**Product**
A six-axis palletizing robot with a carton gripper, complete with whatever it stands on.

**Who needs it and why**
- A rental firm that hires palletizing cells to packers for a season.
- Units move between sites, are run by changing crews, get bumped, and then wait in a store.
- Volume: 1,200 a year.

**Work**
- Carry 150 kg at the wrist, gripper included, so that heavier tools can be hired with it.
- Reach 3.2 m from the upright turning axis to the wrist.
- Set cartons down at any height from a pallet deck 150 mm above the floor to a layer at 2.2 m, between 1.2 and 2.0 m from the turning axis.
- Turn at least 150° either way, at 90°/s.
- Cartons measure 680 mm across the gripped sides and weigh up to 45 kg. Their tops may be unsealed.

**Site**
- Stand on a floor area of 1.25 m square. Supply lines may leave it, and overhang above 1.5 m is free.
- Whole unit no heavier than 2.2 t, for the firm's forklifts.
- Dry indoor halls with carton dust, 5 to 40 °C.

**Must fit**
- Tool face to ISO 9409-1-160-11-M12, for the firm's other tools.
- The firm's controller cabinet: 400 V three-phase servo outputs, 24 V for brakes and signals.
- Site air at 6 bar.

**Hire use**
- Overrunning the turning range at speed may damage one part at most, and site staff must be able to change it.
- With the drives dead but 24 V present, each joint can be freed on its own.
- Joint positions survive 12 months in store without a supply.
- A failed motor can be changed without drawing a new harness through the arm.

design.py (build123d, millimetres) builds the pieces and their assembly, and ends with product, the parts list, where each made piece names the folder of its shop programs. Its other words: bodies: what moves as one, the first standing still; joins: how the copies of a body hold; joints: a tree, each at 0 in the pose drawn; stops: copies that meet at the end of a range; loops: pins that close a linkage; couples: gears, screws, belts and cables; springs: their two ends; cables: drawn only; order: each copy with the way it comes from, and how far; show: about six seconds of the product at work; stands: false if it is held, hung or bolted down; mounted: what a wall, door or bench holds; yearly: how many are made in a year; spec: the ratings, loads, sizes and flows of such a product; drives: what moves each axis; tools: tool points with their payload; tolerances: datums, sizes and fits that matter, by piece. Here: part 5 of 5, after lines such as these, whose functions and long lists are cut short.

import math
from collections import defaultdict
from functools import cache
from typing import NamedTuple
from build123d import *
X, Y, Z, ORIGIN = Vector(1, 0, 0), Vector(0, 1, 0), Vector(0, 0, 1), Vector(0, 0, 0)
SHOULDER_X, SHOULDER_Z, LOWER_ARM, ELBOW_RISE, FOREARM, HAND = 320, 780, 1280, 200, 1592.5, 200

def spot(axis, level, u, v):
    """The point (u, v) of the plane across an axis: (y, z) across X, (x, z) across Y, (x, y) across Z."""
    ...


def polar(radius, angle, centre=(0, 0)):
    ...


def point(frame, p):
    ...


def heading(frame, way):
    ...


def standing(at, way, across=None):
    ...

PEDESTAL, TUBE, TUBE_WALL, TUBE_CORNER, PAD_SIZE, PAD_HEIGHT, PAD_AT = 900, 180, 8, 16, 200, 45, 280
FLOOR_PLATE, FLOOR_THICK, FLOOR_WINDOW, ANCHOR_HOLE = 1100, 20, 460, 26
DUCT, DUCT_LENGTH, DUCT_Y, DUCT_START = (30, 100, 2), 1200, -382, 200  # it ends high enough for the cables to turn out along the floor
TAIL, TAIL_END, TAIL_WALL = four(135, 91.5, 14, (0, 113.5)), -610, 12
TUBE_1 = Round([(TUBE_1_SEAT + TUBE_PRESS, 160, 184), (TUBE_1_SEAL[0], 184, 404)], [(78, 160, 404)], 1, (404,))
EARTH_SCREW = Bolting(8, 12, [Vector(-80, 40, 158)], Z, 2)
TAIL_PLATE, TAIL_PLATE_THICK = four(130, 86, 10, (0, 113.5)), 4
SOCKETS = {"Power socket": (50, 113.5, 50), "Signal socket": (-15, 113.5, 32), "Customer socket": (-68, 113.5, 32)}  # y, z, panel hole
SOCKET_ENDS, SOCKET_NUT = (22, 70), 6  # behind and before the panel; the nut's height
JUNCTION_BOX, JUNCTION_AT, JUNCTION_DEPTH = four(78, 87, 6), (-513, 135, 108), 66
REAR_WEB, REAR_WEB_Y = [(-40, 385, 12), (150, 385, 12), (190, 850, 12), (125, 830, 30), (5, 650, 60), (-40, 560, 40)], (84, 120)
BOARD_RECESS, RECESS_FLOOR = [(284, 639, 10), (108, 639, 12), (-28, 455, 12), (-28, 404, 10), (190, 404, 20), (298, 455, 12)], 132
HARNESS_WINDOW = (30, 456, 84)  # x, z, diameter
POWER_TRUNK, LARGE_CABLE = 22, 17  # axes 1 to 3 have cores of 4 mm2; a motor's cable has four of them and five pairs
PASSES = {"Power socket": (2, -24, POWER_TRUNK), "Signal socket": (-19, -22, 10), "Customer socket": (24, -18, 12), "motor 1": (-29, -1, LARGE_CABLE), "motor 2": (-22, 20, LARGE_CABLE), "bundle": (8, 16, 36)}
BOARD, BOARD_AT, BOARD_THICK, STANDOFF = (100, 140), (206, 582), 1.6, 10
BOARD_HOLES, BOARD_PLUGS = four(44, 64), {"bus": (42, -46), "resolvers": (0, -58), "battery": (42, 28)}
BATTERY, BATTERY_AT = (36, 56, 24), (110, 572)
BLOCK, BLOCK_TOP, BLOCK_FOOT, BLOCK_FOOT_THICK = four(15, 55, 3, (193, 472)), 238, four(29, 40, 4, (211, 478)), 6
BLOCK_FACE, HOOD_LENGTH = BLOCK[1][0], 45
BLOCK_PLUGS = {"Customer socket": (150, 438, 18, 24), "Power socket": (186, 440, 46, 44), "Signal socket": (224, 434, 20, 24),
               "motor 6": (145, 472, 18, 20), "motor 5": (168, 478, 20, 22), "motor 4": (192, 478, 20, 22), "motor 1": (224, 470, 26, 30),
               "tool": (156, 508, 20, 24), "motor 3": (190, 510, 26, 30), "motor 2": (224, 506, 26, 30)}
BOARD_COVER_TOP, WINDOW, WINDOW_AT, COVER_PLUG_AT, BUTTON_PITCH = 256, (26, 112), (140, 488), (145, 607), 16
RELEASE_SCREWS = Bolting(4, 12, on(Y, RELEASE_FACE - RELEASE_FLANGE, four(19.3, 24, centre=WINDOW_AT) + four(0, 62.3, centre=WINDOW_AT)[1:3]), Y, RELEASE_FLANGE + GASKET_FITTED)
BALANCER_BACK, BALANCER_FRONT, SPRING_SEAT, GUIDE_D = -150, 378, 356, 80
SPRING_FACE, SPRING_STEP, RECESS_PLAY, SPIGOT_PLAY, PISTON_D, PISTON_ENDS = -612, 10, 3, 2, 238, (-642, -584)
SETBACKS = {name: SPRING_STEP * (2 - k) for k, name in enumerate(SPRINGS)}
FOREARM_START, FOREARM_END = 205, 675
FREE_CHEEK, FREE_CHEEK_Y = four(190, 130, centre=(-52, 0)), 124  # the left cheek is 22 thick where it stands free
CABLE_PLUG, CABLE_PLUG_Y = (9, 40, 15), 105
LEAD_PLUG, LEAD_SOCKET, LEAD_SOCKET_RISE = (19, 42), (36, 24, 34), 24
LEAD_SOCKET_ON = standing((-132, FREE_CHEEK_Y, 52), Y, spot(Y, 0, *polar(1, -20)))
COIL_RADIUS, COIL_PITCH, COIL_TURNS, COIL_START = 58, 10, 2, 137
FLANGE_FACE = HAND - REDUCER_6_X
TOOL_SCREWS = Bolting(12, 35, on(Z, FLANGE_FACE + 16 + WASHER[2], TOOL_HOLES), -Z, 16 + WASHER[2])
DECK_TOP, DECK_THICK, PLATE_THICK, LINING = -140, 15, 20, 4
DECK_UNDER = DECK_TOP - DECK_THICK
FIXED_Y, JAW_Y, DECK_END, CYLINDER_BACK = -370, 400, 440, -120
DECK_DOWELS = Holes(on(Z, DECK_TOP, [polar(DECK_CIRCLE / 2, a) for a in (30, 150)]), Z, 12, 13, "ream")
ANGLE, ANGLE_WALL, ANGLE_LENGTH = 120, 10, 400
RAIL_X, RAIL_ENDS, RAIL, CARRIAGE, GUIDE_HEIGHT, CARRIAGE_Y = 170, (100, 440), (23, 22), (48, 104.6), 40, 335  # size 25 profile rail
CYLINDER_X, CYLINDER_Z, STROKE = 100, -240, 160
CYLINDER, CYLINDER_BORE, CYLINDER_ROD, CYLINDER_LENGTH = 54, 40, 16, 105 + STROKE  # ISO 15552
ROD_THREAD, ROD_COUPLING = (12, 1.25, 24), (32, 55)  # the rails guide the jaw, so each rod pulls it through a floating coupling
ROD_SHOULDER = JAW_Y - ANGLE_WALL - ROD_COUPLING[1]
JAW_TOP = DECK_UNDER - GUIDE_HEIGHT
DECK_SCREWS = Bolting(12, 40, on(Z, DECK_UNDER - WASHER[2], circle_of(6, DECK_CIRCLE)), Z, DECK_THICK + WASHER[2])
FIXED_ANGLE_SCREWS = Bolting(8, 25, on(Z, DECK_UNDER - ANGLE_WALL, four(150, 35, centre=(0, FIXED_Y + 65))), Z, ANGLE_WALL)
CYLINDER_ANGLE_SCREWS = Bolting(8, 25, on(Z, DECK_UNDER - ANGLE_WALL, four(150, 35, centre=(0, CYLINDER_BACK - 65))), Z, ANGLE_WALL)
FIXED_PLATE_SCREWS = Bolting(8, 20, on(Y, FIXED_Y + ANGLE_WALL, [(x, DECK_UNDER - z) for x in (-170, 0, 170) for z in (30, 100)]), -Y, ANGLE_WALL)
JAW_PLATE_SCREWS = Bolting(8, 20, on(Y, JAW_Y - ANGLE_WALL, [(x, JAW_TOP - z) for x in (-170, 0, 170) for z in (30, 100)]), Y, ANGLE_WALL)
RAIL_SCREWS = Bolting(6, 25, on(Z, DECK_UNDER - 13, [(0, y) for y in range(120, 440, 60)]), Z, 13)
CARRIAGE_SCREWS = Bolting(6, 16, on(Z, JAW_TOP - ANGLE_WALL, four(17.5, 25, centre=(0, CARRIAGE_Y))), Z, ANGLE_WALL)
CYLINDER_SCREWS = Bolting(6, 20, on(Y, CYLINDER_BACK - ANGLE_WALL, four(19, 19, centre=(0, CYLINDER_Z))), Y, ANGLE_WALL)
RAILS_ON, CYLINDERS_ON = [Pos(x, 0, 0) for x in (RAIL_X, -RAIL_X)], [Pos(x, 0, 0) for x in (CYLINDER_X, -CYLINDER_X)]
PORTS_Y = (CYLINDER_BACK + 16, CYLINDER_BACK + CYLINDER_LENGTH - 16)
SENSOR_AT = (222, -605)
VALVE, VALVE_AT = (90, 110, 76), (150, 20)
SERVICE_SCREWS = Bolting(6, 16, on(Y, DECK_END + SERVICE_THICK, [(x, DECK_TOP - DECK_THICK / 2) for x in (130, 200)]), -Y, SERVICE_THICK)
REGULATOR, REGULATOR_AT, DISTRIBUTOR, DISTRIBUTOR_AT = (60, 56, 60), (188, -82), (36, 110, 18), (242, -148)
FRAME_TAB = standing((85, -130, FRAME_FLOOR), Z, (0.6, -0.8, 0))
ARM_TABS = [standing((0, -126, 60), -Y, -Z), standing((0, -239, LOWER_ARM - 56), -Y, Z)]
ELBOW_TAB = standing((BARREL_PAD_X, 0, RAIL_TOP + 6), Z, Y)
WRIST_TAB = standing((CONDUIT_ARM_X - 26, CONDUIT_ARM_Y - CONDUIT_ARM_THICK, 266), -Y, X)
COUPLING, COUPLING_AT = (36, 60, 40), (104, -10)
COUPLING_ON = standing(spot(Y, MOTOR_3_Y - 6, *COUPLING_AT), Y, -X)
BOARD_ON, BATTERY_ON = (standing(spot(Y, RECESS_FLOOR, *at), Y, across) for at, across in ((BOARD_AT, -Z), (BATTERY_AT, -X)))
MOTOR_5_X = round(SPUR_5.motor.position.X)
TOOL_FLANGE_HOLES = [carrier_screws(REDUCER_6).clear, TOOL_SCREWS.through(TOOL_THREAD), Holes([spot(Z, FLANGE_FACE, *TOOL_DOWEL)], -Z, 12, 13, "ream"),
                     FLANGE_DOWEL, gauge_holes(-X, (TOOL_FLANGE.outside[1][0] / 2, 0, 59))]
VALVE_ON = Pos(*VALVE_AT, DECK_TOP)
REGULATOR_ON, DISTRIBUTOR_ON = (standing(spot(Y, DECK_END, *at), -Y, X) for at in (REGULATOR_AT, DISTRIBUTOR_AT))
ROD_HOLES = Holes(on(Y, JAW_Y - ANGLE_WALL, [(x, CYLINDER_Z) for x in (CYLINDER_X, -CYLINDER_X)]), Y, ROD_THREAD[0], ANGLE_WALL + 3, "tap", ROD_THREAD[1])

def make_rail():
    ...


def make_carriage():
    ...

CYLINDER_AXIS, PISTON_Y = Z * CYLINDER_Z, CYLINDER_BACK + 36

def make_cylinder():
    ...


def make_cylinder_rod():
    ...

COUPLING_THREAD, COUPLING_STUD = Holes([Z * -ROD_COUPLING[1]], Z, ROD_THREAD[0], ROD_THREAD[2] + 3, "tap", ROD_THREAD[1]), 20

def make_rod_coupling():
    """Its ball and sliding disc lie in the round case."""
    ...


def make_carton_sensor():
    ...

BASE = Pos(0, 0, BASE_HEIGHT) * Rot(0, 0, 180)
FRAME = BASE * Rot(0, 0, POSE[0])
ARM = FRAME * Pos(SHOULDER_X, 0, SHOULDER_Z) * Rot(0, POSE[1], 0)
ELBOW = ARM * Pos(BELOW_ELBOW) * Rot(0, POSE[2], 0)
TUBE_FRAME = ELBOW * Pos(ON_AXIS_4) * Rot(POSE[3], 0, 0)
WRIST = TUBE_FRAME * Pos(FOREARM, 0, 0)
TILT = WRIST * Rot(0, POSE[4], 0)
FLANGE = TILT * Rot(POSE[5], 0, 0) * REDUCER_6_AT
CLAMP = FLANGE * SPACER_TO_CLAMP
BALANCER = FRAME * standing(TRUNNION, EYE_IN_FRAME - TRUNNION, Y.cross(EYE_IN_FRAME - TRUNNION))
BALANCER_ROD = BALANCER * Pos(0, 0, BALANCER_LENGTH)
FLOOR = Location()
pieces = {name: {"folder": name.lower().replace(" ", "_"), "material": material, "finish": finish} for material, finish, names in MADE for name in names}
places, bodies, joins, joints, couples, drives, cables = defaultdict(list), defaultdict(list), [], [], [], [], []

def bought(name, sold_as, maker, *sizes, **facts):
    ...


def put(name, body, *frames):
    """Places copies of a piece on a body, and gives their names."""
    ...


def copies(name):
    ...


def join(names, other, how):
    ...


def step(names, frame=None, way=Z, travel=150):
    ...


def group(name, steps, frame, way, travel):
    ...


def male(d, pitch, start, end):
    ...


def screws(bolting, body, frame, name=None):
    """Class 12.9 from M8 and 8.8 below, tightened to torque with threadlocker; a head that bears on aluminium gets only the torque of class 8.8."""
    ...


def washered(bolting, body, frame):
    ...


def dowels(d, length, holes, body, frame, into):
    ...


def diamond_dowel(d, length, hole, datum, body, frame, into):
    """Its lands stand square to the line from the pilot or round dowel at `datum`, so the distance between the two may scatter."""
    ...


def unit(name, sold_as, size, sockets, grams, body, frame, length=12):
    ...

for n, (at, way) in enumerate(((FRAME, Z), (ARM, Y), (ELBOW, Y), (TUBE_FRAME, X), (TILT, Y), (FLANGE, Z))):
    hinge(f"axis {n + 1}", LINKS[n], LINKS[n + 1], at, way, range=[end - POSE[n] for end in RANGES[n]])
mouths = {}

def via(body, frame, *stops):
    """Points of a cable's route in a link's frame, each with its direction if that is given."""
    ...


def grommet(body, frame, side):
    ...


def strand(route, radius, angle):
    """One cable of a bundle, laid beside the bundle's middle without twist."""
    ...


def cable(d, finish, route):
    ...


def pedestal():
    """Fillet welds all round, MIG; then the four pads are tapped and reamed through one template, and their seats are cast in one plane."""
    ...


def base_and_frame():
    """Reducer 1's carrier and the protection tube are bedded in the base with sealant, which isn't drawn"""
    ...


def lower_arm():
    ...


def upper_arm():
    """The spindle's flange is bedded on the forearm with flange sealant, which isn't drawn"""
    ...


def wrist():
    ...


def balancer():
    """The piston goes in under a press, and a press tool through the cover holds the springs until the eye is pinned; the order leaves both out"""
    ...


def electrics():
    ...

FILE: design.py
def clamp():
    rail_name, cylinder_name = "profile rail and carriage 25, long, 340 long, 32.7 kN", f"ISO air cylinder 40 x {STROKE}, magnetic piston, 754 N at 6 bar, with fittings"
    rail = bought("Guide rail", rail_name, make_rail, material="bearing steel", finish="ground steel", grams=1090)
    carriage = bought("Guide carriage", rail_name, make_carriage, material="bearing steel", finish="ground steel", grams=690, threads=CARRIAGE_SCREWS.tapped.threads())
    cylinder = bought("Clamp cylinder", cylinder_name, make_cylinder, material="aluminium", finish="anodised aluminium", grams=1050, threads=CYLINDER_SCREWS.tapped.threads())
    piston = bought("Clamp cylinder rod", cylinder_name, make_cylinder_rod, material="chromed steel C45", finish="chrome", grams=480, threads=male(*ROD_THREAD[:2], CYLINDER_AXIS + Y * ROD_SHOULDER, CYLINDER_AXIS + Y * (ROD_SHOULDER + ROD_THREAD[2])))
    coupling = bought("Rod coupling", "floating rod coupling M12 x 1.25, 2 mm and 4 degrees each way, 5 kN", make_rod_coupling, material="steel", finish="zinc steel", grams=210,
                      threads=male(*ROD_THREAD[:2], ORIGIN, Z * COUPLING_STUD) + COUPLING_THREAD.threads())
    sensor = bought("Carton sensor", "photoelectric sensor M18 x 1, 24 V, flush head", make_carton_sensor, material="brass", finish="nickel", grams=70, threads=male(18, 1, ORIGIN, Z * -50))
    fixed, jaw = put("Fixed plate", "flange", CLAMP), put("Jaw plate", "jaw", CLAMP)
    steps = [step(put("Clamp deck", "flange", CLAMP))]
    service = [step(put("Service plate", "flange", CLAMP)),
               *unit("Pressure regulator", "pressure regulator with check valve and pressure switch, 10 bar, 24 V", REGULATOR, 1, 350, "flange", CLAMP * REGULATOR_ON, 8),
               *unit("Sensor distributor", "sensor distributor, four M12 sockets, 24 V 2 A", DISTRIBUTOR, 4, 150, "flange", CLAMP * DISTRIBUTOR_ON, 8)]
    for at in RAILS_ON:
        runner, covered = put(carriage, "jaw", CLAMP * at), [p for p in RAIL_SCREWS.points if abs(p.Y - CARRIAGE_Y) < CARRIAGE[1] / 2]
        steps += [step(put(rail, "flange", CLAMP * at) + runner, CLAMP, -Z), screws(RAIL_SCREWS._replace(points=[p for p in RAIL_SCREWS.points if p not in covered]), "flange", CLAMP * at),
                  {**screws(RAIL_SCREWS._replace(points=covered), "flange", CLAMP * at), "aside": {runner[0]: list(heading(CLAMP, -Y) * STROKE)}}]
    steps += [step(put("Jaw angle", "jaw", CLAMP), CLAMP, -Z), *(screws(CARRIAGE_SCREWS, "jaw", CLAMP * at) for at in RAILS_ON),
              step(put(coupling, "jaw", *(CLAMP * standing(p, Y) for p in ROD_HOLES.points)), CLAMP, -Y, 30),  # with threadlocker at both ends
              *(step(put(cylinder, "flange", CLAMP * at) + put(piston, "jaw", CLAMP * at), CLAMP, -Y, 40) for at in CYLINDERS_ON),
              step(put("Cylinder angle", "flange", CLAMP), CLAMP, -Y, 40), screws(CYLINDER_ANGLE_SCREWS, "flange", CLAMP), *(screws(CYLINDER_SCREWS, "flange", CLAMP * at) for at in CYLINDERS_ON),
              step(put("Fixed angle", "flange", CLAMP), CLAMP, -Z), screws(FIXED_ANGLE_SCREWS, "flange", CLAMP), step(fixed, CLAMP, -Y), screws(FIXED_PLATE_SCREWS, "flange", CLAMP),
              step(jaw, CLAMP, Y, 60), screws(JAW_PLATE_SCREWS, "jaw", CLAMP),
              step(join(put("Friction pad", "flange", CLAMP * Pos(0, FIXED_Y, 0)), fixed, "glue"), CLAMP, Y, 30), step(join(put("Friction pad", "jaw", CLAMP * Pos(0, JAW_Y - LINING, 0)), jaw, "glue"), CLAMP, -Y, 30),
              step(put(sensor, "jaw", CLAMP * standing(spot(Y, JAW_Y, *SENSOR_AT), -Y)), CLAMP, -Y, 60),
              *group("service plate", service, CLAMP, Y, 100), screws(SERVICE_SCREWS, "flange", CLAMP),
              *unit("Clamp valve", "solenoid valve block 5/2, 24 V 2 W, 10 bar, with push-in fittings", VALVE, 3, 900, "flange", CLAMP * VALVE_ON)]
    joints.append({"name": "clamp", "type": "slide", "on": "flange", "moves": "jaw", "at": list(point(CLAMP, (0, CARRIAGE_Y, JAW_TOP))), "axis": list(heading(CLAMP, -Y)), "range": [0, STROKE]})
    drives.append({"joint": "clamp", "by": ["Clamp cylinder-1", "Clamp cylinder rod-1"], "rated": 1260, "peak": 1260, "speed": 300})
    return [diamond_dowel(12, 24, TOOL_FLANGE_HOLES[2], Z * FLANGE_FACE, "flange", FLANGE, ["Tool flange-1"]), step(put("Tool spacer", "flange", FLANGE), FLANGE, Z, 30), *washered(TOOL_SCREWS, "flange", FLANGE),
            dowels(12, 24, DECK_DOWELS, "flange", CLAMP, ["Tool spacer-1"]), *group("clamp", steps, CLAMP, -Z, 150), *washered(DECK_SCREWS, "flange", CLAMP)]


order = [*pedestal(), *base_and_frame(), *lower_arm(), *upper_arm(), *wrist(), *balancer(), *electrics(), *clamp()]

# Harness


def through_window(name):
    u, v, _ = PASSES[name]
    return via("frame", FRAME, *((HARNESS_WINDOW[0] + u, REAR_WEB_Y[0] + y, HARNESS_WINDOW[1] + v, Y) for y in (-10, 10)))


def to_plug(name, d, start):
    """From the window to a line's plug on the block, round one bend of three diameters."""
    at, tail, r = point(FRAME.inverse(), start[1]), Vector(BLOCK_FACE - HOOD_LENGTH, *BLOCK_PLUGS[name][:2]), 3 * d + 1
    way = Vector(tail.X - at.X - HOOD_LENGTH / 2, 0, tail.Z - at.Z).normalized()
    corner = Vector(at.X, tail.Y, at.Z)
    return via("frame", FRAME, (*(corner - Y * r), Y), (*(corner + way * r), way), (*tail, X))


def to_block(name):
    route = through_window(name)
    return route + to_plug(name, PASSES[name][2], route[-1])


def back(route):
    return [(body, p, way and -way) for body, p, way in route[::-1]]


TRUNKS = {"Power socket": (6, -6), "Signal socket": (-16, -4), "Customer socket": (20, -19)}  # places in the protection tube
SOCKET_BACK, SOCKET_FRONT = TAIL_END - TAIL_PLATE_THICK + SOCKET_ENDS[0], TAIL_END - TAIL_PLATE_THICK - SOCKET_ENDS[1]
for name, (u, v) in TRUNKS.items():
    y, z, _ = SOCKETS[name]
    cable(PASSES[name][2], "black rubber", via("base", BASE, (SOCKET_BACK, y, z, X), (-300, y, z - 15), (u - 90, v, 70, X), (u, v, TUBE_1.inside[0][1], Z)) + via("frame", FRAME, (u, v, 360, Z)) + to_block(name))
y, z, _ = SOCKETS["Power socket"]
cable(4, "green-yellow rubber", via("base", BASE, (SOCKET_BACK, y, z + 17, X), (-300, y, z + 17), (-130, -20, 122), (*(EARTH_SCREW.points[0] + Vector(0, -24, -1.5)), Y)))

# A blue loop joins the junction box to the customer socket; three floor cables go down the duct
BOX_SIDE = JUNCTION_AT[0] - JUNCTION_BOX[0][0], JUNCTION_AT[1] + 24
cable(16, "#1c3478 rubber", via("base", BASE, (SOCKET_FRONT, *SOCKETS["Customer socket"][:2], -X), (-742, -68, 55, -Z), (-700, -20, -35), (-665, 90, -45), (-660, 152, 15, Z), (*BOX_SIDE, 80, X)))
FLOOR_CABLES = [(16, "#1c3478", (*BOX_SIDE, 120)), (POWER_TRUNK, "black", (SOCKET_FRONT, *SOCKETS["Power socket"][:2])), (16, "#1c3478", (SOCKET_FRONT, *SOCKETS["Signal socket"][:2]))]
for k, (d, colour, (x, y, z)) in enumerate(FLOOR_CABLES):
    duct = (PEDESTAL + DUCT[0]) / 2, DUCT_Y + 30 * (k - 1)
    cable(d, colour + " rubber", via("base", BASE, (x, y, z, -X))
          + via("base", FLOOR, (85 - x, -y - 50, 1615, -Z), (620 + 20 * k, -y - 170, 1510 - 25 * k), (550, duct[1] + 30, 1495 - 10 * k), (*duct, DUCT_START + DUCT_LENGTH, -Z), (*duct, DUCT_START - 50, -Z),
                (FLOOR_PLATE / 2 + 40, duct[1], FLOOR_THICK + d / 2, X)))

cable(LARGE_CABLE, "black rubber", back(to_block("motor 1")) + via("frame", FRAME, (-50, -30, 470), (-127, -14, 570, Z)) + mouths[1])
cable(LARGE_CABLE, "black rubber", back(to_block("motor 2")) + via("frame", FRAME, (0, 10, 542, Z), (0, 50, 680), (25, 125, 730), (100, 220, 695), (185, 320, 685)) + mouths[2])

# Five strands run together from the frame's window, through the lower arm and over the elbow
BUNDLE = (back(through_window("bundle")) + via("frame", FRAME, (36, -30, 462)) + grommet("frame", FRAME * FRAME_TAB, 1) + via("frame", FRAME, (190, -280, 490), (300, -342, 590))
          + via("lower arm", ARM, (35, -275, -85)) + grommet("lower arm", ARM * ARM_TABS[0], -1)
          + via("lower arm", ARM, (35, -215, 210), (85, -225, 480), (60, -245, 820), (20, -267, 1000, Z), (8, -267, 1140, Z)) + grommet("lower arm", ARM * ARM_TABS[1], 1)
          + via("elbow", ELBOW, (25, -325, 45), (130, -345, 140), (195, -325, 250), (205, -255, 330), (190, -130, 372)) + grommet("elbow", ELBOW * ELBOW_TAB, 1)
          + via("elbow", ELBOW, (198, 125, 325), (205, 185, 210), (195, 205, 110)))
LAID = [(name, d, strand(BUNDLE, *place)) for name, d, *place in (("motor 3", LARGE_CABLE, 9.2, 0), ("motor 4", 12, 11.6, 93), ("motor 5", 12, 11.6, 160), ("motor 6", 9, 12.6, 214), ("tool", 12, 11.6, 267))]
STRANDS = [back(to_plug(name, d, route[0])) + route for name, d, route in LAID]
FOREARM_PAIR = (via("elbow", ELBOW, (150, 280, 0), (0, 345, 40), (-150, 366, 110), (-265, 362, 160), (-325, 260, 190), (-345, 70, ELBOW_RISE, -Y), (-280, 0, ELBOW_RISE, X))
                + via("forearm", TUBE_FRAME, (FOREARM_END, 0, 0, X)) + via("forearm", WRIST, (-640, 0, 0, X), (-510, 50, 20)))
cable(LARGE_CABLE, "black rubber", STRANDS[0] + via("elbow", ELBOW, (211, 212, -28, -Z), (151, 212, -88, -X)) + mouths[3])
cable(12, "black rubber", STRANDS[1] + via("elbow", ELBOW, (160, 265, 30), (85, 312, 45)) + mouths[4])
cable(12, "black rubber", STRANDS[2] + strand(FOREARM_PAIR, 6, 0) + via("forearm", WRIST, (-432, 106, 5)) + mouths[5])
cable(9, "black rubber", STRANDS[3] + strand(FOREARM_PAIR, 6, 180) + via("forearm", WRIST, (-415, 120, 54), (MOTOR_5_X, 136, 80))
      + via("forearm", WRIST * LEAD_SOCKET_ON, (-LEAD_SOCKET[0] / 2, 0, LEAD_SOCKET_RISE, X)))
LEAD_COIL = via("forearm", WRIST, *((*spot(Y, FREE_CHEEK_Y + LEAD_SOCKET_RISE + COIL_PITCH * a / 360, *polar(COIL_RADIUS, COIL_START - a)), spot(Y, 0, *polar(1, COIL_START - a - 90)))
                                    for a in range(0, 360 * COIL_TURNS + 1, 60)))
cable(9, "black rubber", via("forearm", WRIST * LEAD_SOCKET_ON, (LEAD_SOCKET[0] / 2 + LEAD_PLUG[1], 0, LEAD_SOCKET_RISE, X)) + LEAD_COIL
      + via("forearm", WRIST, (-9, 166, 47, (5, -1, -2)), (8, 155, 23, (0, -3, -7)), (0, CABLE_PLUG_Y + CABLE_PLUG[2], 0, -Y))
      + via("tilt", TILT, (0, 95, 0, -Y), (-32, 64, 0, -X)) + mouths[6])
cable(12, "#1c4f9c rubber", STRANDS[4] + via("elbow", ELBOW, (165, 140, 0), (COUPLING_AT[0], COUPLING_ON.position.Y + COUPLING[2], COUPLING_AT[1], -Y)))

# The clamp's conduit; the white air line joins it at the wrist. It has slack for palletizing, flange down, and not for whole turns of axes 4 and 6
COUPLING_X, COUPLING_Y = COUPLING_AT[0] + COUPLING[0] / 2, COUPLING_ON.position.Y + COUPLING[2] / 2
VALVE_X, VALVE_Y, VALVE_Z = VALVE_AT[0] + VALVE[0] / 2, VALVE_AT[1] + VALVE[1] / 2, DECK_TOP + 36
WRIST_LOOP = (via("forearm", WRIST, (-322, -200, 176)) + grommet("forearm", WRIST * WRIST_TAB, 1) + via("tilt", CLAMP, (-372, 80, 290), (-300, 90, 128))
              + via("flange", CLAMP, (-118, 100, -78), (0, 92, -110), (VALVE_X - VALVE[0], 50, VALVE_Z, X)))
CONDUIT = (via("elbow", ELBOW, (COUPLING_X, COUPLING_Y, COUPLING_AT[1] - 12, X), (300, -80, 40))
           + via("forearm", TUBE_FRAME, (520, -125, -50), (700, -132, 10), (840, -122, 55), (960, -112, 72), (1090, -150, 88)) + WRIST_LOOP)
REGULATOR_Y = DECK_END - REGULATOR[2] + 6
OUTLETS = [via("flange", CLAMP, *((DISTRIBUTOR_AT[0], DECK_END - DISTRIBUTOR[2] - y, DISTRIBUTOR_AT[1] + DISTRIBUTOR[1] * k / 8, Y) for y in (40, 0))) for k in (3, 1, -1, -3)]
cable(26, "black rubber", CONDUIT)
cable(10, "white plastic", via("elbow", ELBOW, (COUPLING_X, COUPLING_Y, COUPLING_AT[1] + 18, X), (215, 60, 60))
      + via("forearm", TUBE_FRAME, (310, 130, -25), (564, 125, -28), (785, 115, -11), (985, 126, -5), (1045, 128, -96), (1085, 0, -140), (1125, -150, -120), (1175, -225, 30))
      + WRIST_LOOP[:-2] + via("flange", CLAMP, (-70, 220, -105), (80, 290, -115), (171, REGULATOR_Y, -100, Y)))
# Under the deck the hoses slant back, and pass the jaw's level behind the end of its stroke
HOSE_Y = JAW_Y - ANGLE - STROKE - 24
for k, side in enumerate((-1, 1)):
    rear, front = (via("flange", CLAMP, (side * CYLINDER_X, y, CYLINDER_Z - CYLINDER / 2 - 16, Z)) for y in PORTS_Y)
    cable(8, "black plastic", via("flange", CLAMP, (120 + 15 * k, VALVE_Y, VALVE_Z, Y), (75, 160 + 12 * k, -100), (side * 12, 140, DECK_UNDER), (side * 12, HOSE_Y, JAW_TOP), (side * 24, 40, -275), (side * 70, -62, -328)) + rear)
    cable(8, "black plastic", via("flange", CLAMP, (160 + 15 * k, VALVE_Y, VALVE_Z, Y), (100, 190 + 12 * k, -100), (side * 34, 150, DECK_UNDER), (side * 34, HOSE_Y, JAW_TOP), (side * 36, HOSE_Y - 6, -260),
                                  (side * 66, 108, -322)) + front)
cable(10, "black plastic", via("flange", CLAMP, (VALVE_X, 50, VALVE_Z, X), (245, 110, -95, Y), (205, REGULATOR_Y, -100, Y)))
cable(6, "black rubber", via("flange", CLAMP, (VALVE_X, 0, VALVE_Z, X), (262, 80, -115, Y)) + OUTLETS[2])
cable(6, "black rubber", CONDUIT[:-2] + via("flange", CLAMP, (-60, 210, -110), (110, 262, -128), (225, 295, -126)) + OUTLETS[1])
cable(5, "black rubber", via("flange", CLAMP, (208, REGULATOR_Y, -62, -Y), (225, 355, -84)) + OUTLETS[0])
cable(5, "black rubber", via("jaw", CLAMP, (SENSOR_AT[0], JAW_Y + 50, SENSOR_AT[1], Y), (232, 480, -530))
      + via("flange", CLAMP, (266, 432, -340), (260, 350, -225, Z)) + OUTLETS[3])

# Leads behind the board cover
for name, d, y, z in (("bus", 5, 190, 516), ("resolvers", 8, 214, 498)):
    cable(d, "grey rubber", via("frame", FRAME, (BLOCK[0][0], y, z, X)) + via("frame", FRAME * BOARD_ON, (*BOARD_PLUGS[name], STANDOFF + BOARD_THICK, -Z)))
for colour, pole in (("red", -1.25), ("black", 1.25)):
    (x, z), (u, v) = BATTERY_AT, BOARD_PLUGS["battery"]
    cable(1.6, colour + " rubber", via("frame", FRAME, (x, RECESS_FLOOR + BATTERY[2], z + 2 * pole, Y), (x + 34, 186, z - 16 + 2 * pole)) + via("frame", FRAME * BOARD_ON, (u, v + pole, STANDOFF + BOARD_THICK, -Z)))
cable(4, "red rubber", via("frame", FRAME, (BLOCK[0][0], 229, 470, X), (256, 229, 540, Z), (190, 214, 604, -X), (WINDOW_AT[0], 214, 562, -Z), (WINDOW_AT[0], RELEASE_SCREWS.points[0].Y, 534, Y)))

if __name__ == "__main__":
    assembly = Compound(children=[
        *copies("Floor plate"),  # Floor plate
        *copies("Post"),  # Post
        *copies("Beam"),  # Beam
        *copies("Mounting pad"),  # Mounting pad
        *copies("Cable duct"),  # Cable duct
        *copies("Duct lid"),  # Duct lid
        *copies("Base"),  # Base
        *copies("Frame"),  # Frame
        *copies("Lower arm"),  # Lower arm
        *copies("Elbow housing"),  # Elbow housing
        *copies("Forearm"),  # Forearm
        *copies("Wrist housing"),  # Wrist housing
        *copies("Tilt housing"),  # Tilt housing
        *copies("Balancer housing"),  # Balancer housing
        *copies("Connector plate"),  # Connector plate
        *copies("Balancer cover"),  # Balancer cover
        *copies("Conduit arm"),  # Conduit arm
        *copies("Forearm hatch"),  # Forearm hatch
        *copies("Service plate"),  # Service plate
        *copies("Harness bracket"),  # Harness bracket
        *copies("Board cover"),  # Board cover
        *copies("Elbow gear cover"),  # Elbow gear cover
        *copies("Wrist gear cover"),  # Wrist gear cover
        *copies("Wrist cable cover"),  # Wrist cable cover
        *copies("Guide tube"),  # Guide tube
        *copies("Rod eye"),  # Rod eye
        *copies("Trunnion bracket"),  # Trunnion bracket
        *copies("Stop pin"),  # Stop pin
        *copies("Tool flange"),  # Tool flange
        *copies("Piston"),  # Piston
        *copies("Eye spacer"),  # Eye spacer
        *copies("Preload sleeve"),  # Preload sleeve
        *copies("Cable tube"),  # Cable tube
        *copies("Protection tube"),  # Protection tube
        *copies("Tilt trunnion"),  # Tilt trunnion
        *copies("Spindle"),  # Spindle
        *copies("Eye pin"),  # Eye pin
        *copies("Piston rod"),  # Piston rod
        *copies("Outer spring"),  # Outer spring
        *copies("Middle spring"),  # Middle spring
        *copies("Inner spring"),  # Inner spring
        *copies("Axis 1 pinion"),  # Axis 1 pinion
        *copies("Centre gear"),  # Centre gear
        *copies("Wrist pinion"),  # Wrist pinion
        *copies("Input wheel"),  # Input wheel
        *copies("Input shaft"),  # Input shaft
        *copies("Idler wheel"),  # Idler wheel
        *copies("Idler shaft"),  # Idler shaft
        *copies("Idler axle"),  # Idler axle
        *copies("Axis 4 gear"),  # Axis 4 gear
        *copies("Axis 5 gear"),  # Axis 5 gear
        *copies("Side plug"),  # Side plug
        *copies("Front plug"),  # Front plug
        *copies("Friction pad"),  # Friction pad
        *copies("Board cover gasket"),  # Board cover gasket
        *copies("Cable cover gasket"),  # Cable cover gasket
        *copies("Release gasket"),  # Release gasket
        *copies("Harness seal"),  # Harness seal
        *copies("Measurement board"),  # Measurement board
        *copies("Tool spacer"),  # Tool spacer
        *copies("Clamp deck"),  # Clamp deck
        *copies("Fixed angle"),  # Fixed angle
        *copies("Cylinder angle"),  # Cylinder angle
        *copies("Jaw angle"),  # Jaw angle
        *copies("Fixed plate"),  # Fixed plate
        *copies("Jaw plate"),  # Jaw plate
        *copies("Large motor flange"),  # Large motor flange

        *copies("Medium motor flange"),  # Medium motor flange
        *copies("Small motor flange"),  # Small motor flange
        *copies("Large motor housing"),  # Large motor housing
        *copies("Medium motor housing"),  # Medium motor housing
        *copies("Small motor housing"),  # Small motor housing
        *copies("Large motor shield"),  # Large motor shield
        *copies("Medium motor shield"),  # Medium motor shield
        *copies("Small motor shield"),  # Small motor shield
        *copies("Large motor cover"),  # Large motor cover
        *copies("Medium motor cover"),  # Medium motor cover
        *copies("Small motor cover"),  # Small motor cover
        *copies("Large motor shaft"),  # Large motor shaft
        *copies("Medium motor shaft"),  # Medium motor shaft
        *copies("Small motor shaft"),  # Small motor shaft
        *copies("Seat resin"),  # Seat resin
        *copies("Duct ferrule"),  # Duct ferrule
        *copies("Screw M3x6"),  # Screw M3x6
        *copies("Dowel 20x40"),  # Dowel 20x40
        *copies("Reducer 1 case"),  # Reducer 1 case
        *copies("Reducer 1 carrier"),  # Reducer 1 carrier
        *copies("Reducer 1 input gear"),  # Reducer 1 input gear
        *copies("Large motor stator"),  # Large motor stator
        *copies("Large motor rotor"),  # Large motor rotor
        *copies("Axis 1 brake"),  # Axis 1 brake
        *copies("Axis 1 brake disc"),  # Axis 1 brake disc
        *copies("Large motor resolver"),  # Large motor resolver
        *copies("Large motor resolver rotor"),  # Large motor resolver rotor
        *copies("Large motor tie bolt"),  # Large motor tie bolt
        *copies("Motor connector"),  # Motor connector
        *copies("Wave washer 47"),  # Wave washer 47
        *copies("Key 8x7x18"),  # Key 8x7x18
        *copies("Key 8x7x32"),  # Key 8x7x32
        *copies("Bearing 6205 outer ring"),  # Bearing 6205 outer ring
        *copies("Bearing 6205 inner ring"),  # Bearing 6205 inner ring
        *copies("Circlip 52"),  # Circlip 52
        *copies("Circlip 25"),  # Circlip 25
        *copies("Seal 25x40x7"),  # Seal 25x40x7
        *copies("O ring 106"),  # O ring 106
        *copies("Bearing 6204 outer ring"),  # Bearing 6204 outer ring
        *copies("Bearing 6204 inner ring"),  # Bearing 6204 inner ring
        *copies("Screw M5x30"),  # Screw M5x30
        *copies("Screw M3x8"),  # Screw M3x8
        *copies("Screw M5x12"),  # Screw M5x12
        *copies("Screw M10x40"),  # Screw M10x40
        *copies("Dowel 6x16"),  # Dowel 6x16
        *copies("Diamond dowel 6x16"),  # Diamond dowel 6x16
        *copies("Screw M8x20"),  # Screw M8x20
        *copies("O ring 356"),  # O ring 356
        *copies("Set screw"),  # Set screw
        *copies("Seal 90x110x12"),  # Seal 90x110x12
        *copies("Screw M12x55"),  # Screw M12x55
        *copies("Power socket"),  # Power socket
        *copies("Lock nut M50"),  # Lock nut M50
        *copies("Signal socket"),  # Signal socket
        *copies("Lock nut M32"),  # Lock nut M32
        *copies("Customer socket"),  # Customer socket
        *copies("Junction box"),  # Junction box
        *copies("Earth lug"),  # Earth lug
        *copies("Screw M16x55"),  # Screw M16x55
        *copies("Screw M8x12"),  # Screw M8x12
        *copies("Base washer"),  # Base washer
        *copies("Base bolt"),  # Base bolt
        *copies("Screw M6x12"),  # Screw M6x12
        *copies("Screw M6x16"),  # Screw M6x16
        *copies("Oil plug"),  # Oil plug
        *copies("Cable grommet"),  # Cable grommet
        *copies("Reducer 2 case"),  # Reducer 2 case
        *copies("Reducer 2 carrier"),  # Reducer 2 carrier
        *copies("Large motor brake"),  # Large motor brake
        *copies("Large motor brake disc"),  # Large motor brake disc
        *copies("Reducer 2 input gear"),  # Reducer 2 input gear
        *copies("O ring 326"),  # O ring 326
        *copies("Damper"),  # Damper
        *copies("Ear ring"),  # Ear ring
        *copies("Screw M16x60"),  # Screw M16x60
        *copies("Bearing 32928 outer ring"),  # Bearing 32928 outer ring
        *copies("Bearing 32928 inner ring"),  # Bearing 32928 inner ring
        *copies("Screw M10x35"),  # Screw M10x35
        *copies("Screw M5x10"),  # Screw M5x10
        *copies("Reducer 3 case"),  # Reducer 3 case
        *copies("Reducer 3 carrier"),  # Reducer 3 carrier
        *copies("Reducer 3 input gear"),  # Reducer 3 input gear
        *copies("O ring 266"),  # O ring 266
        *copies("Screw M12x50"),  # Screw M12x50
        *copies("O ring 79"),  # O ring 79
        *copies("Screw M12x140"),  # Screw M12x140
        *copies("Drain plug"),  # Drain plug
        *copies("Seal 200x230x15"),  # Seal 200x230x15
        *copies("Shim 140"),  # Shim 140
        *copies("O ring 90"),  # O ring 90
        *copies("Bearing 30203 outer ring"),  # Bearing 30203 outer ring
        *copies("Bearing 30203 inner ring"),  # Bearing 30203 inner ring
        *copies("Needle cage"),  # Needle cage
        *copies("Thrust washer"),  # Thrust washer
        *copies("Medium motor stator"),  # Medium motor stator
        *copies("Medium motor rotor"),  # Medium motor rotor
        *copies("Medium motor brake"),  # Medium motor brake
        *copies("Medium motor brake disc"),  # Medium motor brake disc
        *copies("Medium motor resolver"),  # Medium motor resolver
        *copies("Medium motor resolver rotor"),  # Medium motor resolver rotor
        *copies("Medium motor tie bolt"),  # Medium motor tie bolt
        *copies("Dowel 4x24"),  # Dowel 4x24
        *copies("O ring 91"),  # O ring 91
        *copies("Screw M8x30"),  # Screw M8x30
        *copies("Shim 28"),  # Shim 28
        *copies("Seal 55x72x8"),  # Seal 55x72x8
        *copies("Sealing washer"),  # Sealing washer
        *copies("Screw M6x20"),  # Screw M6x20
        *copies("Screw M10x20"),  # Screw M10x20
        *copies("Tool coupling"),  # Tool coupling
        *copies("Screw M4x12"),  # Screw M4x12
        *copies("Reducer 6 case"),  # Reducer 6 case
        *copies("Reducer 6 carrier"),  # Reducer 6 carrier
        *copies("Small motor stator"),  # Small motor stator
        *copies("Small motor rotor"),  # Small motor rotor
        *copies("Small motor brake"),  # Small motor brake
        *copies("Small motor brake disc"),  # Small motor brake disc
        *copies("Small motor resolver"),  # Small motor resolver
        *copies("Small motor resolver rotor"),  # Small motor resolver rotor
        *copies("Small motor tie bolt"),  # Small motor tie bolt
        *copies("Motor gland"),  # Motor gland
        *copies("Wave washer 35"),  # Wave washer 35
        *copies("Key 6x6x18"),  # Key 6x6x18
        *copies("Key 5x5x18"),  # Key 5x5x18
        *copies("Reducer 6 input gear"),  # Reducer 6 input gear
        *copies("Bearing 6203 outer ring"),  # Bearing 6203 outer ring
        *copies("Bearing 6203 inner ring"),  # Bearing 6203 inner ring
        *copies("Circlip 40"),  # Circlip 40
        *copies("Circlip 17"),  # Circlip 17
        *copies("Seal 17x30x7"),  # Seal 17x30x7
        *copies("O ring 76"),  # O ring 76
        *copies("Bearing 6202 outer ring"),  # Bearing 6202 outer ring
        *copies("Bearing 6202 inner ring"),  # Bearing 6202 inner ring
        *copies("Screw M6x25"),  # Screw M6x25
        *copies("O ring 146"),  # O ring 146
        *copies("Gear cap"),  # Gear cap
        *copies("Cable plug"),  # Cable plug
        *copies("Motor 6 socket"),  # Motor 6 socket
        *copies("Small oil plug"),  # Small oil plug
        *copies("Dowel 10x24"),  # Dowel 10x24
        *copies("Diamond dowel 10x24"),  # Diamond dowel 10x24
        *copies("Screw M10x25"),  # Screw M10x25
        *copies("Seal 100x120x12"),  # Seal 100x120x12
        *copies("Bearing 6020 outer ring"),  # Bearing 6020 outer ring
        *copies("Bearing 6020 inner ring"),  # Bearing 6020 inner ring
        *copies("Dowel 10x40"),  # Dowel 10x40
        *copies("Screw M10x70"),  # Screw M10x70
        *copies("Shim 100"),  # Shim 100
        *copies("Seal 115x150x12"),  # Seal 115x150x12
        *copies("Screw M10x65"),  # Screw M10x65
        *copies("Screw M20x60"),  # Screw M20x60
        *copies("Eye stud"),  # Eye stud
        *copies("Eye circlip"),  # Eye circlip
        *copies("Grease nipple"),  # Grease nipple
        *copies("Rod wiper"),  # Rod wiper
        *copies("Journal cap"),  # Journal cap
        *copies("Bush 50x55x60"),  # Bush 50x55x60
        *copies("Bearing 22207 outer ring"),  # Bearing 22207 outer ring
        *copies("Bearing 22207 inner ring"),  # Bearing 22207 inner ring
        *copies("Screw M8x25"),  # Screw M8x25
        *copies("Screw M10x30"),  # Screw M10x30
        *copies("Bush 50x55x40"),  # Bush 50x55x40
        *copies("Seal 50x58x4"),  # Seal 50x58x4
        *copies("Standoff"),  # Standoff
        *copies("Brake release unit"),  # Brake release unit
        *copies("Harness block"),  # Harness block
        *copies("Screw M5x16"),  # Screw M5x16
        *copies("Battery"),  # Battery
        *copies("Guide rail"),  # Guide rail
        *copies("Guide carriage"),  # Guide carriage
        *copies("Clamp cylinder"),  # Clamp cylinder
        *copies("Clamp cylinder rod"),  # Clamp cylinder rod
        *copies("Rod coupling"),  # Rod coupling
        *copies("Carton sensor"),  # Carton sensor
        *copies("Pressure regulator"),  # Pressure regulator
        *copies("Screw M4x8"),  # Screw M4x8
        *copies("Sensor distributor"),  # Sensor distributor
        *copies("Clamp valve"),  # Clamp valve
        *copies("Diamond dowel 12x24"),  # Diamond dowel 12x24
        *copies("Dowel 12x24"),  # Dowel 12x24
        *copies("Washer M12"),  # Washer M12
        *copies("Screw M12x35"),  # Screw M12x35
        *copies("Screw M12x40"),  # Screw M12x40
    ])

product = {
    "name": "Six-axis palletizing robot, 150 kg at 3.2 m, with pedestal and carton clamp",
    "yearly": 1200,
    "pieces": pieces,
    "bodies": dict(bodies),
    "joins": joins,
    "joints": joints,
    "couples": couples,
    "drives": drives,  # the motor's torque through the gearing, and no more than the gearing is rated for. The balancer carries half of axis 2's load
    "loops": [{"between": ["balancer rod", "lower arm"], "at": list(BALANCER_ROD.position), "axis": list(heading(ARM, Y))}],
    "springs": [{"copy": name + "-1", "from": ["balancer", list(point(BALANCER, Z * (SPRING_SEAT - back)))], "to": ["balancer rod", list(point(BALANCER_ROD, Z * (SPRING_FACE - back)))]}
                for name, back in SETBACKS.items()],
    "stops": [{"joint": "clamp", "at": at, "between": ["Clamp cylinder rod-1", "Clamp cylinder-1"]} for at in (0, STROKE)],
    "tools": [{"on": "Tool flange-1", "at": list(CLAMP.position), "payload_kg": 150}],
    # Supply rails, all from the controller's cabinet, which also holds the six drives and the two-channel stop circuit that cuts them and the brakes:
    #   drive outputs, 3 x 400 V, 25 A rated and 50 A peak on axes 1 to 3, 12 A peak on 4 to 6: power socket, power trunk, harness block, one hybrid cable to each motor's connector
    #     (motor 6: to its socket under the wrist's cable cover, then its own lead and gland), three orange leads to the stator
    #   protective earth: power socket, green and yellow wire to the base's earth screw; a core of each hybrid cable to its motor, and so to each link
    #   brakes, 24 V 5 A: power trunk, harness block and brake release unit, hybrid cables, red lead to each brake
    #   measurement, 24 V 0.1 A: signal socket, signal trunk, harness block, measurement board, which sends all six angles every 62.5 us over RS-422
    #   battery, 7.2 V 0.2 mA while the 24 V are off: red and black lead, measurement board, which then only counts turns; it lasts 18 months of such time
    #   resolvers, each winding on a pair of its own, and thermistors: green lead, hybrid cable, harness block, measurement board
    #   clamp, 24 V 1 A and air at 6 bar: junction box, customer socket, customer line, tool coupling; from there a cable in the black conduit to the distributor,
    #     and on to valve, pressure switch and carton sensor; the white hose to the regulator, then the valve, and four hoses to the cylinders
    "cables": cables,
    "order": order,
    "tolerances": {"together": [["Axis 5 gear", "Tilt housing"], ["Clamp deck", "Tool spacer"]]},
    "show": [{"move": {"clamp": 130}, "seconds": 0.6},
             {"move": {"axis 2": -18, "axis 3": -4, "axis 5": 22}, "seconds": 1},
             {"move": {"axis 1": -105, "axis 6": -15}, "seconds": 1.4},
             {"move": {"axis 2": 16, "axis 3": -14, "axis 5": -2}, "seconds": 1},
             {"move": {"clamp": 0}, "seconds": 0.5},
             {"move": {"axis 2": -20, "axis 3": -12, "axis 4": 35, "axis 5": 32}, "seconds": 1},
             {"move": {f"axis {n}": 0 for n in range(1, 7)}, "seconds": 1.5}],
    "stands": False,
    "mounted": ["Floor plate-1"],
    "spec": {"grams": 1280000 + 555000 + 60000},
}
